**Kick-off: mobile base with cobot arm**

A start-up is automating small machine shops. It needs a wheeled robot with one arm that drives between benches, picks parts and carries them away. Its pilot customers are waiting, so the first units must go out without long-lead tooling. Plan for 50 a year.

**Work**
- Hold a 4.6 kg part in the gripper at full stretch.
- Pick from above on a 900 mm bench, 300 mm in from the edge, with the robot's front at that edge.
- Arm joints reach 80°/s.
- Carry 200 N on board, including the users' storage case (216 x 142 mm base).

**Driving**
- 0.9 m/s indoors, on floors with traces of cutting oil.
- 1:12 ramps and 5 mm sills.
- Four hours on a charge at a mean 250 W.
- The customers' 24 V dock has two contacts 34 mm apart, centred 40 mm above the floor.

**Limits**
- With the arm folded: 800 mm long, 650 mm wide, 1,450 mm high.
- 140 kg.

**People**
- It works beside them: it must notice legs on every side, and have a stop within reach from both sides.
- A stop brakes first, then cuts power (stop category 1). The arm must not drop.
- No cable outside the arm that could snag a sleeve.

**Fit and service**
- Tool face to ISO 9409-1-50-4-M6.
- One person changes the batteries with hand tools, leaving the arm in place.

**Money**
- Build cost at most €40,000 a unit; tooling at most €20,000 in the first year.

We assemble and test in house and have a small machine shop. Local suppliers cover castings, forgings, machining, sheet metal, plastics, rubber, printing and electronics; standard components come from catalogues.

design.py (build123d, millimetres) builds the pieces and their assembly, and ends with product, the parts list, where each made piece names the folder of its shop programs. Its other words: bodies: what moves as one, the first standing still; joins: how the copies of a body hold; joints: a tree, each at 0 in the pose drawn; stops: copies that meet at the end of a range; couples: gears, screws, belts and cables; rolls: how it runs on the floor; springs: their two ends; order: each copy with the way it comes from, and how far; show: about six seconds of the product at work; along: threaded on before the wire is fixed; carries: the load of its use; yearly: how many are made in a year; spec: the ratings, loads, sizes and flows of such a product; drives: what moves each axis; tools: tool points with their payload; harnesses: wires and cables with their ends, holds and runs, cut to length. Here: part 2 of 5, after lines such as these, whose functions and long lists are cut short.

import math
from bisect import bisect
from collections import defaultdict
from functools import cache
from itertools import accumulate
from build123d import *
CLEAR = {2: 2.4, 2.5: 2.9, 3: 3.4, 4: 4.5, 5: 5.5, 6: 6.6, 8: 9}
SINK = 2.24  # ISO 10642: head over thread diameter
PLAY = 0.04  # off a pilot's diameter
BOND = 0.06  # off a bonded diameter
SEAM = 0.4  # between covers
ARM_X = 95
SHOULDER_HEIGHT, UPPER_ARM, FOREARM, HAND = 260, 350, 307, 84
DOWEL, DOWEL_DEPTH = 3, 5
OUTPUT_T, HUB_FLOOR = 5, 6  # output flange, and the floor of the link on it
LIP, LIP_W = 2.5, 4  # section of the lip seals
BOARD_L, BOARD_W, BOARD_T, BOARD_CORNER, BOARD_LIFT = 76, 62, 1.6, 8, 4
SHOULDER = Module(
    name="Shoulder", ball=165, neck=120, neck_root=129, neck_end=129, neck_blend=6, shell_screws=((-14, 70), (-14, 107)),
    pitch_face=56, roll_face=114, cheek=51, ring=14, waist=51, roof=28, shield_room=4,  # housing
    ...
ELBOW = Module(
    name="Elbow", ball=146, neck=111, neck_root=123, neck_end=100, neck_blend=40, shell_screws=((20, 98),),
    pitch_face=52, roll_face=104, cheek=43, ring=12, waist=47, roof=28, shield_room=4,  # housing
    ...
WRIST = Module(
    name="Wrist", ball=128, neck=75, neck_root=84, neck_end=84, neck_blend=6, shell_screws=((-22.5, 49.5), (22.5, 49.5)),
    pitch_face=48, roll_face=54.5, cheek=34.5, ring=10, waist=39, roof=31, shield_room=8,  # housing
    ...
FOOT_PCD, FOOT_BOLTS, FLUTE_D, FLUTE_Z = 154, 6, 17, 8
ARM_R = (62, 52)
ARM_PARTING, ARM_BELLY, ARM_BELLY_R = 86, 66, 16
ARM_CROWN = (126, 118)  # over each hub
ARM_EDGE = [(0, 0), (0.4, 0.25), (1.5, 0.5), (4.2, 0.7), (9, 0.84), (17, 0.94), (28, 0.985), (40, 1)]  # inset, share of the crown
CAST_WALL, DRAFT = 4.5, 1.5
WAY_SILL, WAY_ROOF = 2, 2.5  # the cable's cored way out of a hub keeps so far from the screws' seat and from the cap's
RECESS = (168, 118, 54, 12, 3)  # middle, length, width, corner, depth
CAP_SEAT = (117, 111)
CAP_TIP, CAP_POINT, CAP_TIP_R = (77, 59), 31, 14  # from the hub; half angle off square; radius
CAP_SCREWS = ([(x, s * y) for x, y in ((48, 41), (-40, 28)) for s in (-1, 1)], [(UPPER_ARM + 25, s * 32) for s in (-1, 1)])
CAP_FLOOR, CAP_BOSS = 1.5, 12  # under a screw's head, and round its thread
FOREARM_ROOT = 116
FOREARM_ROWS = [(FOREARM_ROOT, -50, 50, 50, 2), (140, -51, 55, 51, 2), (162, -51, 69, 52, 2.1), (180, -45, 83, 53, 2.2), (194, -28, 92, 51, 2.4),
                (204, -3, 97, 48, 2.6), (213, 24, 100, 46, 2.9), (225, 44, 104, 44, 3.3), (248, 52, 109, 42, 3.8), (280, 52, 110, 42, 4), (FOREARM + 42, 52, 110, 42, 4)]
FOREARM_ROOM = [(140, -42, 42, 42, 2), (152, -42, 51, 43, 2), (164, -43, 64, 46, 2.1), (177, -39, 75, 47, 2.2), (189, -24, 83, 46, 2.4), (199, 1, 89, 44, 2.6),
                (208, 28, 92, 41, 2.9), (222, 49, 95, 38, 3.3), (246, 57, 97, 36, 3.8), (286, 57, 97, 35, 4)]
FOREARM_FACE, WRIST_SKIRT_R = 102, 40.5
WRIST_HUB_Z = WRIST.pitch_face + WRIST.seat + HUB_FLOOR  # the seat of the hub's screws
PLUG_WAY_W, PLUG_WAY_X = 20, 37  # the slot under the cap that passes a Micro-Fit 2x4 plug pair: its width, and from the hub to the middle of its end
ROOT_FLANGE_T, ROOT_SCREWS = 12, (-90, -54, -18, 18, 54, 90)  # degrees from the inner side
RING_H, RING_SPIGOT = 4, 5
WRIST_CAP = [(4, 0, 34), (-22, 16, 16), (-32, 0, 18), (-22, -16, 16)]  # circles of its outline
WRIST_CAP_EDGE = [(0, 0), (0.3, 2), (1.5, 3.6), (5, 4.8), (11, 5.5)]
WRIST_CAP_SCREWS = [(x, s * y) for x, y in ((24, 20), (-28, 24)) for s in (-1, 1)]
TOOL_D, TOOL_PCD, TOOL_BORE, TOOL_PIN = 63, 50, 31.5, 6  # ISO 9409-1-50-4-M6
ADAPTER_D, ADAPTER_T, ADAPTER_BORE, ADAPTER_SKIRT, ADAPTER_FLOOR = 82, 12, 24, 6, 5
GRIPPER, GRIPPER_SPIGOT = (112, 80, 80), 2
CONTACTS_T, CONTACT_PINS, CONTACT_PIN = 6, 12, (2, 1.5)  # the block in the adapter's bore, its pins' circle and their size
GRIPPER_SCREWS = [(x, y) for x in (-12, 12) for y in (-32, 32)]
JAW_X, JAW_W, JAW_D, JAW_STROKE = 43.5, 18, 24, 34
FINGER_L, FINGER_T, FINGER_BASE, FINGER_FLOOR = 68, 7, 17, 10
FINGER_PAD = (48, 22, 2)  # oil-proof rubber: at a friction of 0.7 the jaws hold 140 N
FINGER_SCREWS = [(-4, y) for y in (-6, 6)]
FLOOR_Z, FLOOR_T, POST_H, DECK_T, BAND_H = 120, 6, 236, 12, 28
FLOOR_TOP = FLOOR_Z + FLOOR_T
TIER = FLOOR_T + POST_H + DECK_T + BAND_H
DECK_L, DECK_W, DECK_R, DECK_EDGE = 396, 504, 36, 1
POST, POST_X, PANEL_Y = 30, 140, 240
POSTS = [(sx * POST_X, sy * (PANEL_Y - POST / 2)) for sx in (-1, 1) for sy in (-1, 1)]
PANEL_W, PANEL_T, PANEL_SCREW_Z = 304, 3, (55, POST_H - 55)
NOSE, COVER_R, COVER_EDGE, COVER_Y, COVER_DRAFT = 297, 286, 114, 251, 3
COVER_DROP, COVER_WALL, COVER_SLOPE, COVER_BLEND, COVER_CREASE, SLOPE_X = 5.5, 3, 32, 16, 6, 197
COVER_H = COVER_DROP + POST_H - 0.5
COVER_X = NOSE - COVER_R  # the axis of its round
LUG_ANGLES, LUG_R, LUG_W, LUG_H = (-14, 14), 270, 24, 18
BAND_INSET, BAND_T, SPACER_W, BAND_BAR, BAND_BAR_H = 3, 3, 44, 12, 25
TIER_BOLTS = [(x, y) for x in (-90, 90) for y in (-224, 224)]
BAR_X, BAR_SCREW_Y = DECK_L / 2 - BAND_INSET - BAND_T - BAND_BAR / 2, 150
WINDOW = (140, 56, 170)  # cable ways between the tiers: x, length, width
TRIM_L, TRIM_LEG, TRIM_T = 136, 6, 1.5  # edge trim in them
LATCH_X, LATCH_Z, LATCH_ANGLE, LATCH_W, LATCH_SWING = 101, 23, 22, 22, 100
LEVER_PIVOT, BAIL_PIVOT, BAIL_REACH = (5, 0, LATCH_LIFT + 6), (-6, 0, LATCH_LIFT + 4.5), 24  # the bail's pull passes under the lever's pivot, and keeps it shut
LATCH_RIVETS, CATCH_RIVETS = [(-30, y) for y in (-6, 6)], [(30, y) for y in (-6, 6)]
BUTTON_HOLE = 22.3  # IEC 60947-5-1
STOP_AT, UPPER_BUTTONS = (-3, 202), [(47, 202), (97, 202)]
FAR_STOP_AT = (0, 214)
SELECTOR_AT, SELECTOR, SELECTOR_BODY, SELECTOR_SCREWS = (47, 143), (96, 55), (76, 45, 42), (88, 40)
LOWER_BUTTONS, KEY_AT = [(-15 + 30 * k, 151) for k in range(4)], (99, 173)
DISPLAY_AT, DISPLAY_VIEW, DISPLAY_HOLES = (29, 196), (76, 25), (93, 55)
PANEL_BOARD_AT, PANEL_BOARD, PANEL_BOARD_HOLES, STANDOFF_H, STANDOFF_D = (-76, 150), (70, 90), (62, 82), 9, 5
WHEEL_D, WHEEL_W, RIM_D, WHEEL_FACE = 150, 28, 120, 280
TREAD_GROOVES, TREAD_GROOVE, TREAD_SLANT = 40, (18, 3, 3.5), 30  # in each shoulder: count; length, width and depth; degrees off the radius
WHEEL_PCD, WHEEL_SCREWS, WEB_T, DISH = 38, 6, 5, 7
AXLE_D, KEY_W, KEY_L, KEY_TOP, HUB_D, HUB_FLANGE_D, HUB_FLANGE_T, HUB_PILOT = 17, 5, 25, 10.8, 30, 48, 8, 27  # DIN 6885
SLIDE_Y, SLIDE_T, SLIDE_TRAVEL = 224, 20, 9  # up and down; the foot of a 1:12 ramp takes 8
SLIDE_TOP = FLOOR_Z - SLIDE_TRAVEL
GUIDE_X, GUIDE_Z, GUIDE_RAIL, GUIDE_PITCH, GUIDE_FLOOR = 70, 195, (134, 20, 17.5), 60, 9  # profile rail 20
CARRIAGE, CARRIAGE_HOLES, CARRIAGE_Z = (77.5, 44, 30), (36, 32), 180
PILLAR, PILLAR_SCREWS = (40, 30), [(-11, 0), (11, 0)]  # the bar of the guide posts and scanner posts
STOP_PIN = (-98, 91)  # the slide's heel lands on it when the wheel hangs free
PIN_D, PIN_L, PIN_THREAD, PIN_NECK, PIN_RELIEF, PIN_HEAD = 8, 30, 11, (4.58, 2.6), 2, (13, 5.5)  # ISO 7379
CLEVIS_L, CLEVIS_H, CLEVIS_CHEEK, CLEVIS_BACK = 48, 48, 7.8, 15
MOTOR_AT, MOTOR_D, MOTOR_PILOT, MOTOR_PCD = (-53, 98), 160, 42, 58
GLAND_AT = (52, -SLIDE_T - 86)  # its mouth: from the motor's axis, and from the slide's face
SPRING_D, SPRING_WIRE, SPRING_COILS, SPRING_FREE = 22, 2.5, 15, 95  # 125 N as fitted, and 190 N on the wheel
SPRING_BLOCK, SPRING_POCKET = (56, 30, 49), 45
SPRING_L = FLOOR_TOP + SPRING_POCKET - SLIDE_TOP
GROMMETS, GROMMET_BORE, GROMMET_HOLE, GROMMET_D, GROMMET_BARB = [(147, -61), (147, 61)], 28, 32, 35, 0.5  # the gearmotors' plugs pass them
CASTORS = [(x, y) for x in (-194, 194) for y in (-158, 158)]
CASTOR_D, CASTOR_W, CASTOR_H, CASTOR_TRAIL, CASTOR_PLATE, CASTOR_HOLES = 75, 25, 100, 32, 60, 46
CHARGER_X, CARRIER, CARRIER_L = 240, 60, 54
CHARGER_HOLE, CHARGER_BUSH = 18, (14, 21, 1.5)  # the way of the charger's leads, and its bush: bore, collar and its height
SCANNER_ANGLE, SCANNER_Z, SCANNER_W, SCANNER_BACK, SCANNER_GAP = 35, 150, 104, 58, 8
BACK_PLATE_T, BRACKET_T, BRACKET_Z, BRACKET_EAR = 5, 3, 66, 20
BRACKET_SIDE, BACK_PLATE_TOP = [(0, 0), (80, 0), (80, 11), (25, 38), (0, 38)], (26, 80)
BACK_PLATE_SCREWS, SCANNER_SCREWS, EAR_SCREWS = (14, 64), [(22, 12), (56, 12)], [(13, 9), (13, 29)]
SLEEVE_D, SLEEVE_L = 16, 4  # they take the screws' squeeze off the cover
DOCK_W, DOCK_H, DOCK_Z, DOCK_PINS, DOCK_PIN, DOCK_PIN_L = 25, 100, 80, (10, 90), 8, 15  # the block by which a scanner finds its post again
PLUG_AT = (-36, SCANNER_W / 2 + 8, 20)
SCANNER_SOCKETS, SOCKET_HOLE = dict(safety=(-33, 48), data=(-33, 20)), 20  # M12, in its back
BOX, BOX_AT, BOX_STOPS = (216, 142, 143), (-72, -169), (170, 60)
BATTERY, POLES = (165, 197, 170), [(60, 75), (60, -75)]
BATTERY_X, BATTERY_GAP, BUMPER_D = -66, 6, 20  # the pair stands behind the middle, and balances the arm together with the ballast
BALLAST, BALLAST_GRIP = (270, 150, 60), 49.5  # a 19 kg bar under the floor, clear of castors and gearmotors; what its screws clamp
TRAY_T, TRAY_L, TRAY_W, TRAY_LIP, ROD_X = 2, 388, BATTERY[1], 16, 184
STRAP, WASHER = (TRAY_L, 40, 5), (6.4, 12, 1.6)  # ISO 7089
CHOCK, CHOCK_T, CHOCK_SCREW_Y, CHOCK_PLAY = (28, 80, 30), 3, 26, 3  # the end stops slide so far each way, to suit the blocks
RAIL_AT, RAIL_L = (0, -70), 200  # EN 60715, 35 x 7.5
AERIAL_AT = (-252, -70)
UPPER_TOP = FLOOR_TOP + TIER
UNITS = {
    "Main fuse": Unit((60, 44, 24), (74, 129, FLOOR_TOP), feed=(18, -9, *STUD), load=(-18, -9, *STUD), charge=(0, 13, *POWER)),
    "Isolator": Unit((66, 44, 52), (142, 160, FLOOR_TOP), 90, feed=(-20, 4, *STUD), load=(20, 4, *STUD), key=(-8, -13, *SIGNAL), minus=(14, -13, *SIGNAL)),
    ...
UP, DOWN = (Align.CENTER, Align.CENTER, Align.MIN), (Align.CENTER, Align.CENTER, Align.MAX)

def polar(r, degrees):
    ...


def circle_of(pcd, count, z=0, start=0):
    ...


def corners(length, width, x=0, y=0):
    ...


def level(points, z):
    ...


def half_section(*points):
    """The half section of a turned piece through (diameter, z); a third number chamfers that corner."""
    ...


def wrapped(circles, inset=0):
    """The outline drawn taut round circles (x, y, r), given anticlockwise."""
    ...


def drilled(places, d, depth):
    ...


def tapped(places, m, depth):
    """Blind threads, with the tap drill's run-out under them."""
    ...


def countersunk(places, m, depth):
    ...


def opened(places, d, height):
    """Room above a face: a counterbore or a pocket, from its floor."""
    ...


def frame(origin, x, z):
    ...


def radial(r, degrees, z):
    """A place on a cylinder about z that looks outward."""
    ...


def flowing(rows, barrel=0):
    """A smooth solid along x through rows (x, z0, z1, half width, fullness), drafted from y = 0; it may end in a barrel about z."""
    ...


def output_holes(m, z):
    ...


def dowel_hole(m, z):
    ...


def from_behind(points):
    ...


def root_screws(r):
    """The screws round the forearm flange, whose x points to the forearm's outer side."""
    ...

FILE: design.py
def hub_bore(m, top):
    """The room in a link's hub for seal, gear, output flange and screws; z runs from the ball's centre."""
    z, seal, pocket = m.pitch_face, m.gear_d + 2 * LIP, m.hub_pocket
    with BuildPart(mode=Mode.PRIVATE) as bore:
        revolve(half_section((0, z + 1), (seal + 1, z + 1), (seal, z + 1.5), (seal, z + m.flange + LIP_W), (m.gear_d + 2, z + m.flange + LIP_W), (m.gear_d + 2, z + m.top), (m.output_d + 2, z + m.top),
                             (m.output_d + 2, z + m.seat), (m.boss, z + m.seat, 0.5), (m.boss, z + m.seat + HUB_FLOOR), (pocket, z + m.seat + HUB_FLOOR), (pocket, top), (0, top)), Axis.Z)
        with Locations(*output_holes(m, z + m.seat)):
            Cylinder(CLEAR[m.screw] / 2, HUB_FLOOR, align=UP)
        with Locations(*dowel_hole(m, z + m.seat)):
            Cylinder(DOWEL / 2 + 0.05, HUB_FLOOR, align=UP)
    return bore.part


ARM_HUBS = [(0, SHOULDER), (UPPER_ARM, ELBOW)]


def arm_outline(inset):
    return wrapped([(x, 0, r) for (x, _), r in zip(ARM_HUBS, ARM_R)], inset)


@cache
def arm_crown(wall=0):
    """The upper arm's outer half: crowned across, and lower toward the elbow."""
    sections = []
    for inset, share in ARM_EDGE:
        first, second = (ARM_PARTING + share * (z - wall - ARM_PARTING) for z in ARM_CROWN)
        sections.append(Pos(0, 0, first) * Rot(0, math.degrees(math.atan2(first - second, UPPER_ARM)), 0) * arm_outline(inset + wall * (1 - inset / 50)))
    with BuildPart(mode=Mode.PRIVATE) as crown:
        loft(sections)
    return crown.part


@cache
def arm_belly(wall=0):
    with BuildPart(mode=Mode.PRIVATE) as belly:
        extrude(Pos(0, 0, ARM_PARTING) * Rot(180, 0, 0) * arm_outline(wall), ARM_PARTING - ARM_BELLY - wall, taper=DRAFT)
        fillet(belly.edges().group_by(Axis.Z)[0], ARM_BELLY_R - wall)
    return belly.part


def upper_arm_skin(stock=0):
    with BuildPart(mode=Mode.PRIVATE) as skin:
        add(arm_belly())
        for (x, m), r in zip(ARM_HUBS, ARM_R):  # skirts over the gears
            drop = ARM_PARTING - m.pitch_face - 1 + stock
            with Locations(Pos(x, 0, ARM_PARTING) * Rot(0, 0, 180 * bool(x))):
                Cone(r - drop * math.tan(math.radians(DRAFT)), r, drop, align=DOWN)
        add(arm_crown())
    return skin.part


def upper_arm_room():
    with BuildPart(mode=Mode.PRIVATE) as room:
        add(arm_belly(CAST_WALL))
        add(arm_crown(CAST_WALL + 1))
        with Locations(((ARM_R[0] + UPPER_ARM - ARM_R[1]) / 2, 0, ARM_PARTING)):
            Box(UPPER_ARM - sum(ARM_R) + 50, 200, 200, mode=Mode.INTERSECT)
        for (x, _), r in zip(ARM_HUBS, ARM_R):
            opened([(x, 0, 0)], 2 * r, 200)
        opened(level(CAP_SCREWS[0], 0), CAP_BOSS, 200)
        for (x, m), r, seat, way in zip(ARM_HUBS, ARM_R, CAP_SEAT, (1, -1)):  # the cable's way out of each hub
            sill = m.pitch_face + m.seat + HUB_FLOOR + WAY_SILL
            with BuildSketch(Plane.YZ.offset(x)):
                with Locations((0, sill)):
                    RectangleRounded(30, seat - WAY_ROOF - sill, 5, align=(Align.CENTER, Align.MIN))
            extrude(amount=way * (r + 10))
    return room.part


def cap_zone(end, gap=0):
    """All that lies over a cap's seat: it runs out at the link's end, and comes to a point toward its middle."""
    tip = CAP_TIP[end] - CAP_TIP_R
    back, side = polar(110, 90 + CAP_POINT)
    outline = wrapped([(tip, 0, CAP_TIP_R), (tip + back, side, CAP_TIP_R), (-90, side, CAP_TIP_R), (-90, -side, CAP_TIP_R), (tip + back, -side, CAP_TIP_R)], gap)
    return Pos(ARM_HUBS[end][0], 0, CAP_SEAT[end]) * Rot(0, 0, 180 * end) * outline


def recess_floor():
    return ARM_CROWN[0] + (ARM_CROWN[1] - ARM_CROWN[0]) * RECESS[0] / UPPER_ARM - RECESS[4]


def arm_recess(grow=0):
    """The sunk field on the upper arm's face."""
    slope = math.degrees(math.atan2(ARM_CROWN[0] - ARM_CROWN[1], UPPER_ARM))
    with BuildPart(mode=Mode.PRIVATE) as recess:
        with BuildSketch(Plane(Pos(RECESS[0], 0, recess_floor() - grow) * Rot(0, slope, 0))):
            RectangleRounded(RECESS[1] - 5 + grow, RECESS[2] - 5 + grow, RECESS[3] - 2.5 + grow / 2)
        extrude(amount=10, taper=-45)
    return recess.part


def make_upper_arm():
    with BuildPart() as arm:
        add(upper_arm_skin())
        add(arm_recess(), mode=Mode.SUBTRACT)
        add(upper_arm_room() - arm_recess(CAST_WALL), mode=Mode.SUBTRACT)
        for end, (x, m) in enumerate(ARM_HUBS):
            extrude(cap_zone(end), 20, mode=Mode.SUBTRACT)
            add(Pos(x, 0, 0) * hub_bore(m, ARM_CROWN[0]), mode=Mode.SUBTRACT)
            tapped(level(CAP_SCREWS[end], CAP_SEAT[end]), 3, 6)
    return arm.part


def make_arm_cap(end):
    x, m = ARM_HUBS[end]
    with BuildPart() as cap:
        add(arm_crown())
        extrude(cap_zone(end, SEAM), 20, mode=Mode.INTERSECT)
        with Locations((x, 0, CAP_SEAT[end])):
            Cone(m.output_pcd / 2 + 2, m.output_pcd / 2 - 8, ARM_CROWN[end] - CAP_SEAT[end] - 3.5, align=UP, mode=Mode.SUBTRACT)
        opened(level(CAP_SCREWS[end], CAP_SEAT[end]), CLEAR[3], 20)
        opened(level(CAP_SCREWS[end], CAP_SEAT[end] + CAP_FLOOR), 6.2, 20)
    return cap.part


def forearm_skin():
    with BuildPart(mode=Mode.PRIVATE) as skin:
        add(flowing(FOREARM_ROWS, barrel=FOREARM_ROWS[-1][0] - FOREARM))
        with Locations(Pos(FOREARM, 0, WRIST.pitch_face + 1) * Rot(0, 0, 140)):  # the skirt over the gear
            Cylinder(WRIST_SKIRT_R, 30, align=UP)
    return skin.part


def forearm_room():
    with BuildPart(mode=Mode.PRIVATE) as room:
        add(flowing(FOREARM_ROOM))
        opened([(FOREARM, 0, 0)], 2 * WRIST_SKIRT_R + 1, 200)
        with BuildSketch(Plane.YZ.offset(FOREARM)):  # the cable's way into the hub
            with Locations((0, WRIST_HUB_Z + WAY_SILL)):
                RectangleRounded(24, 9, 4, align=(Align.CENTER, Align.MIN))
        extrude(amount=-WRIST_SKIRT_R - 10)
    return room.part


ROOT_SEAT = frame((ELBOW.roll_face + ELBOW.top, 0, 0), (0, 0, 1), (1, 0, 0))  # the forearm flange in the forearm
ROOT_SINK_R = 49.5


def make_forearm():
    d, flange, seal_end = ELBOW.gear_d, ELBOW.roll_face + ELBOW.top, FOREARM_ROOT + RING_SPIGOT + LIP_W
    with BuildPart() as arm:
        add(forearm_skin())
        split(bisect_by=Plane.XY.offset(FOREARM_FACE), keep=Keep.BOTTOM)
        add(forearm_room(), mode=Mode.SUBTRACT)
        revolve(Rot(30, 0, 0) * Rot(0, 90, 0) * half_section((0, FOREARM_ROOT), (d + 2 * LIP + 1, FOREARM_ROOT), (d + 2 * LIP, FOREARM_ROOT + 0.5), (d + 2 * LIP, seal_end), (d + 2, seal_end), (d + 2, flange),
                                                             (d, flange), (d, flange + ROOT_FLANGE_T), (0, flange + ROOT_FLANGE_T)), Axis.X, mode=Mode.SUBTRACT)
        add(Pos(FOREARM, 0, 0) * hub_bore(WRIST, FOREARM_FACE + 1), mode=Mode.SUBTRACT)
        with BuildSketch(Plane.XY.offset(WRIST_HUB_Z)):
            SlotCenterPoint((FOREARM - WRIST.hub_pocket / 2, 0), (FOREARM - PLUG_WAY_X, 0), PLUG_WAY_W)
        extrude(amount=FOREARM_FACE - WRIST_HUB_Z, mode=Mode.SUBTRACT)
        tapped([(FOREARM + x, y, FOREARM_FACE) for x, y in WRIST_CAP_SCREWS], 3, 6)
        heads = [ROOT_SEAT * p for p in root_screws(ROOT_SINK_R)]
        drilled(heads, CLEAR[4], 6)
        with Locations(*[p * Pos(0, 0, -SINK * 2) for p in heads]):
            Cone(0, 9, 9, align=UP, mode=Mode.SUBTRACT)
    return arm.part


def make_forearm_collar():
    bore, spigot, outside = ELBOW.gear_d + 1, ELBOW.gear_d + 2 * LIP - BOND, 2 * FOREARM_ROWS[0][3]
    with BuildPart() as collar:
        revolve(half_section((bore, -RING_H, 0.5), (outside, -RING_H, 0.5), (outside, 0, 0.5), (spigot, 0), (spigot, RING_SPIGOT, 0.4), (bore, RING_SPIGOT, 0.3)), Axis.Z)
    return collar.part


def make_wrist_cap():
    with BuildPart() as cap:
        loft([Pos(0, 0, z) * wrapped(WRIST_CAP, inset) for inset, z in WRIST_CAP_EDGE])
        Cone(25, 20, 3, align=UP, mode=Mode.SUBTRACT)
        opened(level(WRIST_CAP_SCREWS, 0), CLEAR[3], 10)
        opened(level(WRIST_CAP_SCREWS, CAP_FLOOR), 6.2, 10)
    return cap.part


# ---- Hand: z points away from the wrist
def make_tool_adapter():
    """Its skirt centres on the ISO 9409-1-50-4-M6 flange."""
    with BuildPart() as adapter:
        revolve(half_section((ADAPTER_BORE, 0, 0.5), (TOOL_D, 0), (TOOL_D, -ADAPTER_SKIRT, 0.6), (ADAPTER_D, -ADAPTER_SKIRT, 2), (ADAPTER_D, ADAPTER_T, 2), (ADAPTER_BORE, ADAPTER_T, 0.6)), Axis.Z)
        drilled(circle_of(TOOL_PCD, 4, ADAPTER_T, 45), CLEAR[6], ADAPTER_T)
        opened(circle_of(TOOL_PCD, 4, ADAPTER_FLOOR, 45), 11, ADAPTER_T)
        drilled([(-TOOL_PCD / 2, 0, ADAPTER_T)], TOOL_PIN + 0.1, ADAPTER_T)
        tapped(level(GRIPPER_SCREWS, ADAPTER_T), 4, 7.5)
    return adapter.part


def make_tool_contacts():
    """Supply and CAN reach the gripper as it is screwed on. The pins are drawn pressed in, with their tips on z = 0."""
    with BuildPart() as block:
        revolve(half_section((0, -CONTACT_PIN[1] - CONTACTS_T), (ADAPTER_BORE - BOND, -CONTACT_PIN[1] - CONTACTS_T, 0.5), (ADAPTER_BORE - BOND, -CONTACT_PIN[1]), (0, -CONTACT_PIN[1])), Axis.Z)
        with PolarLocations(CONTACT_PINS / 2, 4):
            Cylinder(CONTACT_PIN[0] / 2, CONTACT_PIN[1], align=DOWN)
    return block.part


def make_gripper():
    length, width, height = GRIPPER
    with BuildPart() as body:
        Box(length, width, height, align=UP)
        chamfer(body.edges().filter_by(Axis.Z), 5)
        Cylinder((ADAPTER_BORE - PLAY) / 2, GRIPPER_SPIGOT, align=DOWN)  # its four contact pads lie in this face
        with Locations((0, 0, height)):
            Box(2 * JAW_X + JAW_W, JAW_D + 0.1, 12, align=DOWN, mode=Mode.SUBTRACT)
        with Locations((0, 0, height - 12)):
            Box(2 * (JAW_X - JAW_STROKE) - JAW_W, JAW_D + 0.1, 6, align=UP)
        drilled(level(GRIPPER_SCREWS, height), CLEAR[4], height)
        drilled(level(GRIPPER_SCREWS, height), 8, height - 34)
        for side in (-1, 1):  # the screws of its side covers
            with Locations(*[frame((s * x, side * width / 2, z), (1, 0, 0), (0, side, 0)) for x, z in ((40, 62), (34, 6)) for s in (-1, 1)]):
                Cone(3.5, 2.2, 1.4, align=UP)
    return body.part


def make_jaw():
    with BuildPart() as jaw:
        Box(JAW_W, JAW_D, 12.95, align=DOWN)
        drilled(level(FINGER_SCREWS, 0), 4, 8)
    return jaw.part


def make_finger():
    x = JAW_W / 2
    with BuildPart() as finger:
        with BuildSketch(Plane.XZ):
            Polygon((-x, 0), (x, 0), (x, FINGER_L - 2), (x - 2, FINGER_L), (x - FINGER_T, FINGER_L), (x - FINGER_T, FINGER_BASE), (-x, FINGER_BASE), align=None)
        extrude(amount=JAW_D / 2, both=True)
        drilled(level(FINGER_SCREWS, FINGER_BASE), CLEAR[4], FINGER_BASE)
        drilled(level(FINGER_SCREWS, FINGER_BASE), 7.5, FINGER_BASE - FINGER_FLOOR)
    return finger.part


def make_finger_pad():
    with BuildPart() as pad:
        with BuildSketch():
            RectangleRounded(*FINGER_PAD[:2], 2)
        extrude(amount=FINGER_PAD[2])
    return pad.part


# ---- Platform: plates lie on z = 0, in the product's x and y
SIDES = (-1, 1)  # near and far
GUIDE_POSTS = [(GUIDE_X, s * (SLIDE_Y - SLIDE_T / 2 - CARRIAGE[2] - PILLAR[1] / 2)) for s in SIDES]
SCANNER_POSTS = [CASTORS[0], CASTORS[-1]]
CLEVIS_SCREWS = [((CLEVIS_BACK - CLEVIS_L) / 2, y) for y in (-8, 8)]
BLOCK_SCREWS = [(-20, 0), (20, 0)]
CARRIER_SCREWS = [(-7, -19), (-7, 19)]
CARRIER_CABLE = [(-7, 0)]
RODS = [(s * ROD_X, 0) for s in SIDES]
TRAY_HOLES = RODS + corners(2 * ROD_X, 2 * CHOCK_SCREW_Y)
BALLAST_SCREWS = corners(230, 110)
RAIL_SCREWS = [(s * (RAIL_L / 2 - 7), 0) for s in SIDES]
BAR_SCREWS = corners(2 * BAR_X, 2 * BAR_SCREW_Y)
SPRING_WELL = SPRING_D + 2


def moved(points, x, y):
    return [(x + p[0], y + p[1]) for p in points]


def on_both_sides(points, x):
    return [p for s in SIDES for p in moved(points, x, s * SLIDE_Y)]


def pillar_screws(posts):
    return [p for post in posts for p in moved(PILLAR_SCREWS, *post)]


def floor_outline():
    """The latches draw each cover against its round edge."""
    with BuildSketch() as sketch:
        SlotCenterToCenter(2 * COVER_X, 2 * (COVER_R - COVER_WALL - 0.2))
        Rectangle(2 * NOSE, 2 * PANEL_Y, mode=Mode.INTERSECT)
    return sketch.sketch


def windows():
    with BuildSketch() as sketch:
        with Locations(*[(s * WINDOW[0], 0) for s in SIDES]):
            RectangleRounded(*WINDOW[1:], 15)
    return sketch.sketch


def make_chassis_floor():
    top = lambda points: level(points, FLOOR_T)
    with BuildPart() as floor:
        with BuildSketch():
            add(floor_outline())
            with Locations(*[(MOTOR_AT[0], s * 155) for s in SIDES]):  # the gearmotors rise through the floor
                RectangleRounded(MOTOR_D + 10, 98, 8, mode=Mode.SUBTRACT)
            with Locations(*on_both_sides([(-4, 0)], GUIDE_X)):  # and so do the slides' legs
                RectangleRounded(CARRIAGE[1] + 14, SLIDE_T + 2, 1, mode=Mode.SUBTRACT)
        extrude(amount=FLOOR_T)
        drilled(top(POSTS + pillar_screws(GUIDE_POSTS + SCANNER_POSTS)), CLEAR[8], FLOOR_T)
        drilled(top(on_both_sides(CLEVIS_SCREWS, STOP_PIN[0]) + moved(CARRIER_SCREWS, CHARGER_X, 0)), CLEAR[6], FLOOR_T)
        drilled(top(on_both_sides([(0, 0)], 0)), SPRING_WELL, FLOOR_T)
        drilled(top(moved(CARRIER_CABLE, CHARGER_X, 0)), CHARGER_HOLE, FLOOR_T)
        drilled(top(GROMMETS), GROMMET_HOLE, FLOOR_T)
        drilled(top(moved(TRAY_HOLES + BALLAST_SCREWS, BATTERY_X, 0) + on_both_sides(BLOCK_SCREWS, 0) + [p for c in CASTORS for p in corners(CASTOR_HOLES, CASTOR_HOLES, *c)]), 6, FLOOR_T)
        drilled(top(unit_screws(FLOOR_TOP)), 4, FLOOR_T)
    return floor.part


def unit_screws(z):
    return [tuple((u.place * Pos(ear)).position)[:2] for u in UNITS.values() if u.place.position.Z == z for ear in u.ears]


def make_upper_floor():
    top = lambda points: level(points, FLOOR_T)
    with BuildPart() as floor:
        extrude(floor_outline() - windows(), FLOOR_T)
        drilled(top(POSTS + TIER_BOLTS), CLEAR[8], FLOOR_T)
        drilled(top([AERIAL_AT]), 12.5, FLOOR_T)
        drilled(top(unit_screws(UPPER_TOP) + moved(RAIL_SCREWS, *RAIL_AT)), 4, FLOOR_T)
    return floor.part


def make_edge_trim():
    with BuildPart() as trim:
        with BuildSketch(Plane.XZ):
            with Locations((-TRIM_T, 0)):
                RectangleRounded(TRIM_LEG + TRIM_T, FLOOR_T + 2 * TRIM_T, TRIM_T - 0.3, align=(Align.MIN, Align.CENTER))
            Rectangle(TRIM_LEG, FLOOR_T, align=(Align.MIN, Align.CENTER), mode=Mode.SUBTRACT)
        extrude(amount=TRIM_L / 2, both=True)
    return trim.part


def deck_outline(inset=0):
    with BuildSketch() as sketch:
        RectangleRounded(DECK_L - 2 * inset, DECK_W - 2 * inset, DECK_R - inset)
    return sketch.sketch


def make_middle_deck():
    with BuildPart() as deck:
        extrude(deck_outline() - windows(), DECK_T)
        chamfer(deck.edges().filter_by(Plane.XY), DECK_EDGE)
        drilled(level(POSTS + pillar_screws(GUIDE_POSTS), DECK_T), CLEAR[8], DECK_T)
        drilled(level(TIER_BOLTS, DECK_T), 8, DECK_T)
        drilled(level(BAR_SCREWS, DECK_T), 4, DECK_T)
    return deck.part


def make_top_deck():
    with BuildPart() as deck:
        extrude(deck_outline(), DECK_T)
        drilled([(ARM_X, 0, DECK_T)], 76, DECK_T)
        chamfer(deck.edges().filter_by(Plane.XY), DECK_EDGE)
        countersunk(level(POSTS, DECK_T), 8, DECK_T)
        drilled(level(moved(circle_of(FOOT_PCD, FOOT_BOLTS), ARM_X, 0), DECK_T), 8, DECK_T)
        drilled(level(corners(*BOX_STOPS, *BOX_AT), DECK_T), 6, DECK_T)
    return deck.part


def make_post():
    with BuildPart() as post:
        Box(POST, POST, POST_H, align=UP)
        tapped([Pos(0, 0, POST_H), Rot(180, 0, 0)], 8, 22)
        tapped([radial(POST / 2, -90, z) for z in PANEL_SCREW_Z], 4, 11)
    return post.part


def make_tier_spacer():
    with BuildPart() as spacer:
        with BuildSketch():
            add(deck_outline(BAND_INSET + BAND_T))
            with Locations((0, DECK_W / 2 - BAND_INSET - BAND_T)):
                Rectangle(DECK_L, 2 * SPACER_W, mode=Mode.INTERSECT)
        extrude(amount=BAND_H)
        drilled(level(POSTS, BAND_H), 16, BAND_H)
        drilled(level(TIER_BOLTS, BAND_H), CLEAR[8], BAND_H)
    return spacer.part


BAND_BAR_L = DECK_W - 2 * (BAND_INSET + BAND_T + SPACER_W) - 1


def make_band_bar():
    with BuildPart() as bar:
        Box(BAND_BAR, BAND_BAR_L, BAND_BAR_H, align=UP)
        opened([(0, s * BAR_SCREW_Y, 0) for s in SIDES], CLEAR[4], BAND_BAR_H)
    return bar.part


def make_light_band():
    with BuildPart() as band:
        extrude(deck_outline(BAND_INSET + 1) - deck_outline(BAND_INSET + BAND_T), BAND_H - 2)
        for angle, reach, count in ((0, DECK_L, 26), (90, DECK_W, 20), (180, DECK_L, 26), (270, DECK_W, 20)):  # 60 lamps a metre
            with Locations(radial(reach / 2 - BAND_INSET - 1, angle, BAND_H / 2 - 1)), GridLocations(0, 16.6, 1, count):
                Box(5, 5, 1, align=UP)
    return band.part


# ---- Side panels: x as seen from outside, y up, z outward
def latch_place(hand):
    """A latch on a panel; its x points to the cover."""
    return Pos(hand * LATCH_X, LATCH_Z, PANEL_T) * Rot(0, 0, -LATCH_ANGLE if hand > 0 else 180 + LATCH_ANGLE)


PANEL_SCREWS = [(s * POST_X, y) for s in SIDES for y in PANEL_SCREW_Z]


def panel_blank():
    with BuildPart(mode=Mode.PRIVATE) as panel:
        with BuildSketch():
            Rectangle(PANEL_W, POST_H - 0.5, align=(Align.CENTER, Align.MIN))
            with Locations(*[(s * PANEL_W / 2, 0) for s in SIDES]):  # room for the catches' rivets
                RectangleRounded(68, 60, 4, mode=Mode.SUBTRACT)
        extrude(amount=PANEL_T)
        drilled(level(PANEL_SCREWS, PANEL_T), CLEAR[4], PANEL_T)
        drilled([latch_place(hand) * Pos(p) for hand in SIDES for p in LATCH_RIVETS], 3.2, PANEL_T)
    return panel.part


def make_upper_panel():
    with BuildPart() as panel:
        add(panel_blank())
        drilled(level([STOP_AT, *UPPER_BUTTONS], PANEL_T), BUTTON_HOLE, PANEL_T)
        with BuildSketch(), Locations(SELECTOR_AT):
            RectangleRounded(SELECTOR_BODY[0] + 1, SELECTOR_BODY[1] + 1, 1)
        extrude(amount=PANEL_T, mode=Mode.SUBTRACT)
        drilled(level(corners(*SELECTOR_SCREWS, *SELECTOR_AT), PANEL_T), CLEAR[3], PANEL_T)
    return panel.part


def make_lower_panel():
    with BuildPart() as panel:
        add(panel_blank())
        drilled(level([KEY_AT, *LOWER_BUTTONS], PANEL_T), BUTTON_HOLE, PANEL_T)
        with BuildSketch(), Locations(DISPLAY_AT):
            RectangleRounded(*DISPLAY_VIEW, 1)
        extrude(amount=PANEL_T, mode=Mode.SUBTRACT)
    return panel.part


def make_rear_panel():
    with BuildPart() as panel:
        add(panel_blank())
        with BuildSketch(), Locations((0, 160)), GridLocations(64, 12, 3, 6):  # vents
            SlotOverall(54, 5)
        extrude(amount=PANEL_T, mode=Mode.SUBTRACT)
    return panel.part


def make_upper_rear_panel():
    blank = make_rear_panel()
    with BuildPart() as panel:
        add(blank)
        drilled(level([FAR_STOP_AT], PANEL_T), BUTTON_HOLE, PANEL_T)
    return panel.part


def make_panel_board():
    with BuildPart() as board:
        Box(*PANEL_BOARD, BOARD_T, align=UP)
        drilled(level(corners(*PANEL_BOARD_HOLES), BOARD_T), 3.2, BOARD_T)
    return board.part


def panel_place(tier, side):
    return frame((0, side * PANEL_Y, FLOOR_TOP + tier * TIER), (-side, 0, 0), (0, side, 0))


# ---- End covers: drawn at the +x end, from their lower edge
def cover_place(tier, end):
    return Pos(0, 0, FLOOR_TOP - COVER_DROP + tier * TIER) * Rot(0, 0, 90 - 90 * end)

def catch_place(side):
    """A catch plate on a cover's drafted wing, in line with its latch."""
    along, out = Vector(polar(1, -side * COVER_DRAFT)), Vector(polar(1, side * (90 - COVER_DRAFT)))
    run, fall = polar(1, LATCH_ANGLE)
    return frame(Vector(COVER_EDGE, side * COVER_Y, COVER_DROP + LATCH_Z) + along * (LATCH_X - COVER_EDGE), along * run - Vector(0, 0, fall), out)


def on_round(r, angle, z):
    """A place on the cover's round: x outward, z up."""
    return Pos(COVER_X, 0, z) * Rot(0, 0, angle) * Pos(r, 0, 0)


@cache
def cover_body(inset=0, margin=0):
    """The solid that the cover's outside encloses, or with an inset its inside."""
    with BuildPart(mode=Mode.PRIVATE) as body:
        with BuildSketch(Plane.XY.offset(-20)), Locations((COVER_X, 0)):
            Circle(COVER_R - inset)
            with Locations((COVER_R, 0)):
                Rectangle(1.6 * COVER_R, 3 * COVER_R, mode=Mode.INTERSECT)
        extrude(amount=2 * COVER_H)
        split(bisect_by=Plane(Pos(SLOPE_X, 0, COVER_H) * Rot(0, COVER_SLOPE, 0)).offset(-inset), keep=Keep.BOTTOM)
        fillet(body.edges().filter_by(GeomType.ELLIPSE), COVER_BLEND - inset)
        with BuildSketch(Plane.XY.offset(-margin)):  # the drafted wings
            wing = [(x, COVER_Y - inset - (x - COVER_EDGE) * math.tan(math.radians(COVER_DRAFT))) for x in (COVER_EDGE - margin, NOSE + 10)]
            Polygon(*[(x, -y) for x, y in wing], *wing[::-1], align=None)
        extrude(amount=COVER_H + 2 * margin, mode=Mode.INTERSECT)
        fillet(body.edges().filter_by(Axis.Z).group_by(Axis.X)[1], COVER_CREASE - inset)
    return body.part


def make_upper_cover():
    with BuildPart() as cover:
        add(cover_body())
        add(cover_body(COVER_WALL, 5), mode=Mode.SUBTRACT)
        drilled([catch_place(side) * Pos(p) for side in SIDES for p in CATCH_RIVETS], 3.2, COVER_WALL)
    return cover.part


SCANNER_IN_COVER = on_round(COVER_R + SCANNER_GAP + SCANNER_BACK, SCANNER_ANGLE, SCANNER_Z - FLOOR_TOP + COVER_DROP)
BRACKET_IN_COVER = SCANNER_IN_COVER * Pos(-SCANNER_BACK - SCANNER_GAP, 0, BRACKET_Z)


def back_plate_screws(x):
    return [radial(x, 0, z) for z in BACK_PLATE_SCREWS]


def scanner_sockets(x):
    return [Pos(0, y, 0) * radial(x, 0, z) for y, z in SCANNER_SOCKETS.values()]


def make_lower_cover():
    with BuildPart() as cover:
        add(make_upper_cover())
        drilled([BRACKET_IN_COVER * p for p in back_plate_screws(1)], SLEEVE_D, 8)
        drilled([SCANNER_IN_COVER * p for p in scanner_sockets(-SCANNER_BACK - SCANNER_GAP)], SOCKET_HOLE, 10)
    return cover.part


def make_grommet():
    shank, catch, end = GROMMET_HOLE - 0.1, -FLOOR_T - 0.3, -FLOOR_T - 5
    with BuildPart() as grommet:
        revolve(half_section((GROMMET_BORE, end, 0.4), (shank - 0.6, end), (GROMMET_HOLE + 2 * GROMMET_BARB, catch), (shank, catch), (shank, 0), (GROMMET_D, 0), (GROMMET_D, 1.5, 0.8),
                             (GROMMET_BORE, 1.5, 0.8)), Axis.Z)
        with PolarLocations(GROMMET_HOLE / 2, 6):  # slits between its fingers
            Box(5, 1.5, -end, align=DOWN, mode=Mode.SUBTRACT)
    return grommet.part


def make_cover_lug():
    """It rides up on to the floor as the cover is pushed home."""
    with BuildPart() as lug:
        with BuildSketch():
            with Locations((-LUG_R, 0)):
                Circle(COVER_R - COVER_WALL - 0.1)
            with Locations((7, 0)):
                RectangleRounded(30, LUG_W, 4, mode=Mode.INTERSECT)
        extrude(amount=LUG_H)
        split(bisect_by=Plane(Rot(0, 45, 0)).offset(-2.5))
    return lug.part


def latch_pin(at, d, length, mode=Mode.ADD):
    with Locations(at):
        Cylinder(d / 2, length, rotation=(90, 0, 0), mode=mode)


def make_latch():
    x, _, z = LEVER_PIVOT
    with BuildPart() as base:
        with Locations((-13, 0, 0)):
            Box(44, LATCH_W, 1.5, align=UP)
        with Locations((x, 0, 0)):
            Box(5, 10, z, align=UP)
        latch_pin(LEVER_PIVOT, 5, 10)
        latch_pin(LEVER_PIVOT, 2.9, LATCH_W - 2.2)
        drilled(level(LATCH_RIVETS, 1.5), 3.2, 1.5)
    return base.part


def make_latch_lever():
    x, _, z = LEVER_PIVOT
    with BuildPart() as lever:
        with BuildSketch(Plane.XZ):
            Polygon((-25, 1.5), (x - 3, 1.5), (x + 3, z - 3), (x + 3, z + 2.5), (-8, z + 2.5), (-25, 7), align=None)
        extrude(amount=LATCH_W / 2 - 1.1, both=True)
        with Locations((x, 0, 0)):
            Box(9, 10.2, 2 * z, align=UP, mode=Mode.SUBTRACT)
        with Locations((-15, 0, 6)):  # the safety catch's window
            Box(6, 9, 12, align=UP, mode=Mode.SUBTRACT)
        latch_pin(LEVER_PIVOT, 3, LATCH_W, Mode.SUBTRACT)
        latch_pin(BAIL_PIVOT, 2.1, LATCH_W, Mode.SUBTRACT)
    return lever.part


def make_latch_bail():
    x, _, z = BAIL_PIVOT
    with BuildPart() as bail:
        with BuildSketch(Plane.XY.offset(z)), Locations((x - 3, 0)):
            RectangleRounded(BAIL_REACH - x + 5, LATCH_W + 2, 1.5, align=(Align.MIN, Align.CENTER))
            Rectangle(BAIL_REACH - x + 3, LATCH_W - 2, align=(Align.MIN, Align.CENTER), mode=Mode.SUBTRACT)
        extrude(amount=1.2, both=True)
        latch_pin(BAIL_PIVOT, 2, LATCH_W)
    return bail.part


def make_catch():
    with BuildPart() as catch:
        with Locations((25, 0, 0)):
            Box(20, LATCH_W, 1.5, align=UP)
        with BuildSketch(Plane.XZ):
            Polygon((15, 1.5), (BAIL_REACH - 0.1, 1.5), (BAIL_REACH - 0.4, 7.5), (17, 7.5), align=None)
        extrude(amount=LATCH_W / 2 - 2, both=True)
        drilled(level(CATCH_RIVETS, 1.5), 3.2, 1.5)
    return catch.part


# ---- Scanners: x is the way they look, z = 0 their underside
def scanner_screws(y):
    return [frame((x, side * y, z), (1, 0, 0), (0, side, 0)) for side in SIDES for x, z in SCANNER_SCREWS]


def bracket_place(side):
    """A bracket on the back plate: its z looks away from the scanner."""
    return frame((BACK_PLATE_T, side * SCANNER_W / 2, 0), (1, 0, 0), (0, side, 0))


def ear_screws(x):
    return [Pos(0, side * (SCANNER_W / 2 + y), 0) * radial(x, 0, z) for side in SIDES for y, z in EAR_SCREWS]


def make_back_plate():
    ear = BRACKET_SIDE[-1][1]
    half = [(SCANNER_W / 2 + BRACKET_EAR, 0), (SCANNER_W / 2 + BRACKET_EAR, ear), (SCANNER_W / 2, ear), BACK_PLATE_TOP]
    with BuildPart() as plate:
        with BuildSketch(Plane.YZ) as outline:
            Polygon(*half, *[(-y, z) for y, z in half[::-1]], align=None)
            fillet(outline.vertices(), 4)
        extrude(amount=BACK_PLATE_T)
        countersunk(back_plate_screws(BACK_PLATE_T), 6, BACK_PLATE_T)
        drilled(ear_screws(BACK_PLATE_T), 5, BACK_PLATE_T)
    return plate.part


def make_scanner_bracket(side):
    with BuildPart() as bracket:
        with BuildSketch(Plane.XZ):
            RectangleRounded(200, 200, 2 * BRACKET_T, align=Align.MIN)
            with Locations((BRACKET_T, BRACKET_T)):
                RectangleRounded(200, 200, BRACKET_T, align=Align.MIN, mode=Mode.SUBTRACT)
        extrude(amount=SCANNER_W, both=True)
        with BuildSketch() as cheek:
            Polygon(*[(x, -side * z) for x, z in BRACKET_SIDE[::-side]], align=None)
            fillet(cheek.vertices().group_by(Axis.X)[-1], 4)
        extrude(amount=BRACKET_EAR, mode=Mode.INTERSECT)
        drilled([bracket_place(side).inverse() * p for p in ear_screws(BACK_PLATE_T + BRACKET_T) + scanner_screws(SCANNER_W / 2 + BRACKET_T)], CLEAR[5], BRACKET_T)
    return bracket.part


DOCK_FACE = on_round(COVER_R - SLEEVE_L, SCANNER_ANGLE, 0).position
DOCK_IN_COVER = Pos(SCANNER_POSTS[1][0] + PILLAR[0] / 2, DOCK_FACE.Y, COVER_DROP + DOCK_Z)
DOCK_ON_POST = Pos(PILLAR[0] / 2, DOCK_FACE.Y - SCANNER_POSTS[1][1], DOCK_Z)
DOCK_L = DOCK_FACE.X - DOCK_IN_COVER.position.X
DOCK_SCREWS = [DOCK_IN_COVER.inverse() * BRACKET_IN_COVER * p for p in back_plate_screws(-SLEEVE_L)]
DOCK_HOLES = [radial(0, 0, z) for z in DOCK_PINS]


def make_scanner_dock():
    """The scanner comes off with its cover. The latches draw this block on to the post's face and pins, so that the scanner keeps its aim."""
    with BuildPart() as dock:
        Box(2 * DOCK_L, DOCK_W, DOCK_H, align=(Align.MIN, Align.CENTER, Align.MIN))
        split(bisect_by=Plane(DOCK_SCREWS[0]), keep=Keep.BOTTOM)
        tapped(DOCK_SCREWS, 6, 12.5)
        for hole, d in zip(DOCK_HOLES, (DOCK_PIN, DOCK_PIN + 0.1)):
            opened([hole], d, 2 * DOCK_L)
    return dock.part


def make_dock_pin():
    with BuildPart() as pin:
        revolve(half_section((0, -DOCK_PIN_L), (DOCK_PIN - PLAY, -DOCK_PIN_L, 0.5), (DOCK_PIN - PLAY, DOCK_PIN_L - 5), (DOCK_PIN / 2, DOCK_PIN_L), (0, DOCK_PIN_L)), Axis.Z)
    return pin.part


def make_scanner_post():
    with BuildPart() as post:
        Box(*PILLAR, DOCK_Z + DOCK_H, align=UP)
        tapped(from_behind(level(PILLAR_SCREWS, 0)), 8, 22)
        drilled([DOCK_ON_POST * p for p in DOCK_HOLES], DOCK_PIN, DOCK_PIN_L)
    return post.part


def scanner_outline(inset=0):
    with BuildSketch() as sketch:
        with Locations((5, 0)):
            Circle(SCANNER_W / 2 - inset)
            Rectangle(SCANNER_BACK + 5 - inset, SCANNER_W - 2 * inset, align=(Align.MAX, Align.CENTER))
        fillet(sketch.vertices().group_by(Axis.X)[0], 8 - inset)
    return sketch.sketch


def make_scanner():
    with BuildPart() as body:
        extrude(scanner_outline(), 88)
        chamfer(body.edges().group_by(Axis.Z)[0], 6)
        drilled([Pos(-SCANNER_BACK - SCANNER_GAP, 0, BRACKET_Z) * p for p in scanner_screws(SCANNER_W / 2)], 5, 10)
        drilled([Pos(5, 0, 0) * radial(SCANNER_W / 2, angle, 5) for angle in (-42, 42)], 7, 8)
        with Locations(*scanner_sockets(-SCANNER_BACK)):
            Cylinder(8, 2, align=DOWN)
    return body.part


def make_scanner_hood():
    """The optics hood, with the display under its brow."""
    with BuildPart() as hood:
        extrude(Pos(0, 0, 88) * scanner_outline(), 9)
        revolve(half_section((0, 97), (96, 97), (76, 128), (76, 140), (0, 140)), Axis.Z)
        with Locations((-42, 0, 97)):
            Box(26, 44, 43, align=UP)
        with BuildSketch(Plane.XY.offset(42)):
            add(scanner_outline(-1) - scanner_outline())
            Rectangle(80, 46, align=(Align.MIN, Align.CENTER), mode=Mode.INTERSECT)
        extrude(amount=52)
    return hood.part


def make_scanner_ring():
    with BuildPart() as ring:
        revolve(half_section((0, 140), (100, 140, 5), (100, 152), (0, 152)), Axis.Z)
    return ring.part


def make_scanner_lid():
    with BuildPart() as lid:
        revolve(half_section((0, 152), (SCANNER_W, 152), (SCANNER_W, 160, 2), (58, 160), (54, 158.5), (0, 158.5)), Axis.Z)
        with Locations((-47, 0, 152)):
            Box(16, 44, 8, align=UP)
    return lid.part


def make_scanner_plug():
    """The angled memory plug, which holds the scanner's fields."""
    with BuildPart() as plug:
        with Locations(PLUG_AT):
            Cylinder(7, 26, rotation=(0, 90, 0))
        with Locations(frame((PLUG_AT[0] + 5, SCANNER_W / 2, PLUG_AT[2]), (1, 0, 0), (0, 1, 0))):
            Cylinder(6, 8, align=UP)
    return plug.part


# ---- Running gear. Slide and clevis lie about their middle plane; a wheel's z runs outward from the slide's face
WHEEL_OUT = WHEEL_FACE - SLIDE_Y - SLIDE_T / 2
WEB_Z = WHEEL_OUT - DISH - WEB_T
AXLE_END, AXLE_SHOULDER = WHEEL_OUT - DISH - 3, 5
CLEVIS_GAP = SLIDE_T + 2.2
SPRING_SEAT, SEAT_H = frame((0, SLIDE_TOP - WHEEL_D / 2, 0), (1, 0, 0), (0, 1, 0)), 16  # a screw's head centres the spring here
GUIDE_SCREWS = [(k * GUIDE_PITCH, 0) for k in (-1, 0, 1)]
RAIL_ON_POST = radial(PILLAR[1] / 2, 90, GUIDE_Z - FLOOR_TOP)


def make_drive_slide():
    """The origin is the wheel's axis, y is up."""
    top, heel, toe = SLIDE_TOP - WHEEL_D / 2, STOP_PIN[1] + PIN_D / 2 + SLIDE_TRAVEL - WHEEL_D / 2, STOP_PIN[0] - 6
    left, right, middle = GUIDE_X - CARRIAGE[1] / 2, GUIDE_X + CARRIAGE[1] / 2, CARRIAGE_Z - WHEEL_D / 2
    holes = corners(*CARRIAGE_HOLES[::-1], GUIDE_X, middle)
    with BuildPart() as slide:
        with BuildSketch() as side:
            Polygon((toe, top), (toe, heel), (-78, heel), (-28, -40), (28, -40), (right, 22), (right, middle + 27), (left, middle + 27), (left, top), align=None)
            fillet([v for v in side.vertices() if toe < v.X and v.Y <= top], 9)
        extrude(amount=SLIDE_T / 2, both=True)
        drilled([(0, 0, SLIDE_T / 2)], MOTOR_PILOT, SLIDE_T)
        drilled(circle_of(MOTOR_PCD, 4, SLIDE_T / 2, 45), CLEAR[6], SLIDE_T)
        drilled(level(holes, SLIDE_T / 2), CLEAR[5], SLIDE_T)
        drilled([SPRING_SEAT], 8, SEAT_H)
    return slide.part


def make_guide_post():
    with BuildPart() as post:
        Box(*PILLAR, POST_H, align=UP)
        tapped(level(PILLAR_SCREWS, POST_H) + from_behind(level(PILLAR_SCREWS, 0)), 8, 22)
        tapped([RAIL_ON_POST * Pos(p) for p in GUIDE_SCREWS], 5, 13)
    return post.part


def guide_section(play=0):
    half, waist, height = GUIDE_RAIL[1] / 2 + play, 7.3 + play, GUIDE_RAIL[2] + play
    side = [(half, 0), (half, 8), (waist, 10), (waist, 12), (half, 14), (half, height)]
    with BuildSketch(Plane.YZ) as sketch:
        Polygon(*side, *[(-y, z) for y, z in side[::-1]], align=None)
    return sketch.sketch


def make_guide_rail():
    with BuildPart() as rail:
        extrude(guide_section(), GUIDE_RAIL[0] / 2, both=True)
        drilled(level(GUIDE_SCREWS, GUIDE_FLOOR), 6, GUIDE_FLOOR)
        opened(level(GUIDE_SCREWS, GUIDE_FLOOR), 9.5, GUIDE_RAIL[2])
    return rail.part


def make_guide_carriage():
    length, width, height = CARRIAGE
    with BuildPart() as carriage:
        with Locations((0, 0, 4.6)):
            Box(50.5, width, height - 4.6, align=UP)
            Box(length, width - 1.4, height - 6, align=UP)  # its end caps
        extrude(guide_section(0.05), length, both=True, mode=Mode.SUBTRACT)
        drilled(level(corners(*CARRIAGE_HOLES), height), 5, 6)
    return carriage.part


def make_clevis(side):
    """The origin is on the floor's underside, over the pin, which comes from outside."""
    half, pin = CLEVIS_GAP / 2 + CLEVIS_CHEEK, STOP_PIN[1] - FLOOR_Z
    with BuildPart() as clevis:
        Box(CLEVIS_L, 2 * half, CLEVIS_H, align=DOWN)
        with Locations((CLEVIS_BACK, 0, 0)):
            Box(CLEVIS_L, CLEVIS_GAP, CLEVIS_H, align=DOWN, mode=Mode.SUBTRACT)
        tapped(level(CLEVIS_SCREWS, 0), 6, 12)
        drilled([radial(half, 90 * side, pin)], PIN_D, CLEVIS_CHEEK)
        drilled([radial(half, -90 * side, pin)], 6, CLEVIS_CHEEK)
    return clevis.part


def make_spring_block():
    with BuildPart() as block:
        Box(*SPRING_BLOCK, align=UP)
        opened([(0, 0, 0)], SPRING_WELL, SPRING_POCKET)
        opened(level(BLOCK_SCREWS, 0), CLEAR[6], SPRING_BLOCK[2])
    return block.part


def make_wheel_spring():
    with BuildPart() as spring:
        Cylinder(SPRING_D / 2, SPRING_L, align=UP)
        opened([(0, 0, 0)], SPRING_D - 2 * SPRING_WIRE, SPRING_L)
    return spring.part


def motor_axis(side):
    return -side * MOTOR_AT[0], MOTOR_AT[1] - WHEEL_D / 2


def gland_place(side):
    x, y = motor_axis(side)
    return frame((x - side * GLAND_AT[0], y, GLAND_AT[1]), (0, 1, 0), (-side, 0, 0))


def make_gearmotor(side):
    """A disc motor beside the wheel's axis, with its gear in front and its brake and encoder behind."""
    face, centre = -SLIDE_T, motor_axis(side)
    with BuildPart() as motor:
        Cylinder((MOTOR_PILOT - PLAY) / 2, SLIDE_T, align=DOWN)
        with Locations((0, 0, face)):
            Cylinder(35, 48, align=DOWN)
        revolve(Pos(centre) * half_section((0, face - 14), (MOTOR_D, face - 14, 3), (MOTOR_D, face - 66, 6), (76, face - 66), (76, face - 104, 3), (0, face - 104)), Axis((*centre, 0), (0, 0, 1)))
        with Locations(gland_place(side)):
            Cylinder(9, 22, align=DOWN)
        with Locations(frame((*centre, face - 96), (1, 0, 0), (0, 1, 0))):  # the brake's release lever, which stays over until it is put back
            Cylinder(3, 95, align=UP)
            with Locations((0, 0, 80)):
                Cylinder(7, 25, align=UP)
        drilled([(0, 0, 0)], 25.1, 30)
        drilled(circle_of(MOTOR_PCD, 4, face, 45), 6, 13)
    return motor.part


KEY_SEAT = frame((AXLE_D / 2 - 3, 0, 20), (0, 0, 1), (1, 0, 0))


def make_gearmotor_shaft():
    with BuildPart() as shaft:
        revolve(half_section((0, -29.9), (25, -29.9), (25, AXLE_SHOULDER), (AXLE_D - 0.02, AXLE_SHOULDER), (AXLE_D - 0.02, AXLE_END - 0.5, 0.8), (0, AXLE_END - 0.5)), Axis.Z)
        with BuildSketch(Plane(KEY_SEAT)):
            SlotOverall(KEY_L, KEY_W)
        extrude(amount=KEY_W, mode=Mode.SUBTRACT)
        drilled([(0, 0, AXLE_END)], 6, 16)
    return shaft.part


def make_key():
    with BuildPart() as key:
        with BuildSketch():
            SlotOverall(KEY_L, KEY_W)
        extrude(amount=KEY_W)
        chamfer(key.edges().filter_by(Plane.XY), 0.3)
    return key.part


def make_wheel_hub():
    pilot, back = HUB_PILOT - PLAY, WEB_Z - HUB_FLANGE_T
    with BuildPart() as hub:
        revolve(half_section((AXLE_D, AXLE_SHOULDER, 0.6), (HUB_D, AXLE_SHOULDER, 0.6), (HUB_D, back), (HUB_FLANGE_D, back, 0.5), (HUB_FLANGE_D, WEB_Z, 0.5), (pilot, WEB_Z), (pilot, AXLE_END, 0.4), (AXLE_D, AXLE_END, 0.3)), Axis.Z)
        Box(KEY_TOP, KEY_W, AXLE_END, align=(Align.MIN, Align.CENTER, Align.MIN), mode=Mode.SUBTRACT)
        drilled(circle_of(WHEEL_PCD, WHEEL_SCREWS, WEB_Z, 30), 4, HUB_FLANGE_T)
    return hub.part


def make_wheel_rim():
    inner, web = WHEEL_OUT - WHEEL_W, WEB_Z + WEB_T
    with BuildPart() as rim:
        revolve(half_section((RIM_D - 12, inner, 0.5), (RIM_D, inner, 0.5), (RIM_D, WHEEL_OUT, 0.5), (RIM_D - 12, WHEEL_OUT), (RIM_D - 24, web), (HUB_PILOT, web, 0.3),
                             (HUB_PILOT, WEB_Z, 0.4), (RIM_D - 12, WEB_Z, 3)), Axis.Z)
        drilled(circle_of(WHEEL_PCD, WHEEL_SCREWS, web, 30), CLEAR[4], WEB_T)
    return rim.part


def make_tread():
    inner = WHEEL_OUT - WHEEL_W
    with BuildPart() as tread:
        with BuildSketch(Plane.XZ) as section:
            with BuildLine():
                Polyline((WHEEL_D / 2 - 1.5, inner), (RIM_D / 2 - 0.5, inner), (RIM_D / 2, inner + 0.5), (RIM_D / 2, WHEEL_OUT - 0.5), (RIM_D / 2 - 0.5, WHEEL_OUT), (WHEEL_D / 2 - 1.5, WHEEL_OUT))
                ThreePointArc((WHEEL_D / 2 - 1.5, WHEEL_OUT), (WHEEL_D / 2, inner + WHEEL_W / 2), (WHEEL_D / 2 - 1.5, inner))
            make_face()
            fillet(section.vertices().group_by(Axis.X)[-1], 3)
        revolve(axis=Axis.Z)
        for z in (inner, WHEEL_OUT):
            with BuildSketch(Plane.XY.offset(z)), PolarLocations(WHEEL_D / 2, TREAD_GROOVES, 180 / TREAD_GROOVES + 1):
                SlotOverall(*TREAD_GROOVE[:2], rotation=TREAD_SLANT)
            extrude(amount=TREAD_GROOVE[2], both=True, mode=Mode.SUBTRACT)
    return tread.part


def castor_plate():
    with BuildSketch() as sketch:
        RectangleRounded(CASTOR_PLATE, CASTOR_PLATE, 7)
        with Locations(*corners(CASTOR_HOLES, CASTOR_HOLES)):
            Circle(CLEAR[6] / 2, mode=Mode.SUBTRACT)
    return sketch.sketch


def make_castor_spacer():
    with BuildPart() as spacer:
        extrude(castor_plate(), FLOOR_Z - CASTOR_H)
        opened(level(PILLAR_SCREWS, 0), 15, FLOOR_Z)  # for the heads of a scanner post's screws
    return spacer.part


CASTOR_AXLE = (-CASTOR_TRAIL, 0, CASTOR_D / 2 - CASTOR_H)


def make_castor_plate():
    with BuildPart() as plate:
        extrude(castor_plate(), -2.5)
        revolve(half_section((0, -2.5), (48, -2.5), (48, -10, 2), (12, -10), (12, -14.2), (20, -14.2), (20, -16, 1), (0, -16)), Axis.Z)
    return plate.part


def make_castor_fork():
    x, _, z = CASTOR_AXLE
    with BuildPart() as fork:
        with BuildSketch(Plane.XZ) as leg:
            Polygon((24, -10.1), (x - 7, -10.1), (x - 7, z - 16), (24, -22), align=None)
            fillet(leg.vertices().sort_by(Axis.Y)[0], 6.5)
        extrude(amount=CASTOR_W / 2 + 4, both=True)
        with Locations((0, 0, -14.1)):
            Box(120, CASTOR_W + 3.2, CASTOR_H, align=DOWN, mode=Mode.SUBTRACT)
        with Locations((0, 0, -10.1)):
            Cylinder(25, 4, align=DOWN)
        drilled([(0, 0, 0)], 12.1, 20)
        with Locations(CASTOR_AXLE):
            Cylinder(4, CASTOR_W + 12, rotation=(90, 0, 0))
    return fork.part


def make_castor_wheel():
    half = CASTOR_W / 2
    with BuildPart() as wheel:
        revolve(half_section((8.1, -half - 1.5), (18, -half - 1.5), (22, -5), (48, -5), (52, -half), (58, -half), (58, -4), (62, -5), (62, 5), (58, 4), (58, half),
                             (52, half), (48, 5), (22, 5), (18, half + 1.5), (8.1, half + 1.5)), Axis.Z)
    return wheel.part


def make_castor_tyre():
    with BuildPart() as tyre:
        Cylinder(CASTOR_D / 2, CASTOR_W)
        fillet(tyre.edges().filter_by(GeomType.CIRCLE), 7)
        Cylinder(29, CASTOR_W, mode=Mode.SUBTRACT)
        add(make_castor_wheel(), mode=Mode.SUBTRACT)
    return tyre.part


def make_contact_carrier():
    with BuildPart() as carrier:
        Box(CARRIER_L, CARRIER, CARRIER)
        drilled(level(CARRIER_SCREWS, CARRIER / 2), CLEAR[6], CARRIER)
        drilled(level(CARRIER_CABLE, CARRIER / 2), CHARGER_HOLE, CARRIER)
    return carrier.part


def make_charger_bush():
    """It keeps the charger's leads, which are live with the key off, away from the floor's cut edge."""
    bore, collar, height = CHARGER_BUSH
    with BuildPart() as bush:
        revolve(half_section((bore, -FLOOR_T, 0.5), (CHARGER_HOLE, -FLOOR_T, 0.5), (CHARGER_HOLE, 0), (collar, 0), (collar, height, 0.5), (bore, height, 0.8)), Axis.Z)
    return bush.part


def make_charging_contacts():
    with BuildPart() as block:
        with Locations(*CARRIER_CABLE):
            Box(42, 70, 40, align=DOWN)
        fillet(block.edges().filter_by(Axis.Z), 4)
        with Locations(*[(14, s * 17, -20) for s in SIDES]):  # the two contact pads
            Box(3, 20, 26)
        drilled(level(CARRIER_SCREWS, 0), 6, 18)
    return block.part


# ---- Batteries and controls
def make_battery_tray():
    width = TRAY_W + 4 * TRAY_T
    with BuildPart() as tray:
        with BuildSketch(Plane.YZ):
            RectangleRounded(width, 100, 2 * TRAY_T, align=(Align.CENTER, Align.MIN))
            with Locations((0, TRAY_T)):
                RectangleRounded(width - 2 * TRAY_T, 100, TRAY_T, align=(Align.CENTER, Align.MIN), mode=Mode.SUBTRACT)
            Rectangle(width, 2 * TRAY_LIP, mode=Mode.INTERSECT)
        extrude(amount=TRAY_L / 2, both=True)
        drilled(level(TRAY_HOLES, TRAY_T), CLEAR[6], TRAY_T)
    return tray.part


def make_ballast():
    """The origin is on the floor's underside."""
    with BuildPart() as ballast:
        Box(*BALLAST, align=DOWN)
        drilled(level(BALLAST_SCREWS, 0), CLEAR[6], BALLAST[2])
        drilled(level(BALLAST_SCREWS, -BALLAST_GRIP), 11, BALLAST[2])
    return ballast.part


def make_battery_strap():
    with BuildPart() as strap:
        with BuildSketch():
            RectangleRounded(*STRAP[:2], 5)
        extrude(amount=STRAP[2])
        drilled(level(RODS, STRAP[2]), CLEAR[6], STRAP[2])
    return strap.part


CHOCK_SLOT = ROD_X - BATTERY[0] - BATTERY_GAP / 2


def make_battery_chock():
    length, width, height = CHOCK
    with BuildPart() as chock:
        with BuildSketch(Plane.XZ):
            RectangleRounded(100, 100, 2 * CHOCK_T, align=Align.MIN)
            with Locations((CHOCK_T, CHOCK_T)):
                RectangleRounded(100, 100, CHOCK_T, align=Align.MIN, mode=Mode.SUBTRACT)
            Rectangle(length, height, align=Align.MIN, mode=Mode.INTERSECT)
        extrude(amount=width / 2, both=True)
        with BuildSketch(), Locations((CHOCK_SLOT, 0)), GridLocations(0, CHOCK_SCREW_Y, 1, 3):
            SlotCenterToCenter(2 * CHOCK_PLAY, CLEAR[6])
        extrude(amount=CHOCK_T, mode=Mode.SUBTRACT)
    return chock.part


def make_bumper():
    with BuildPart() as bumper:
        Cone(0.42 * BUMPER_D, BUMPER_D / 2, BATTERY_GAP, align=DOWN)
    return bumper.part
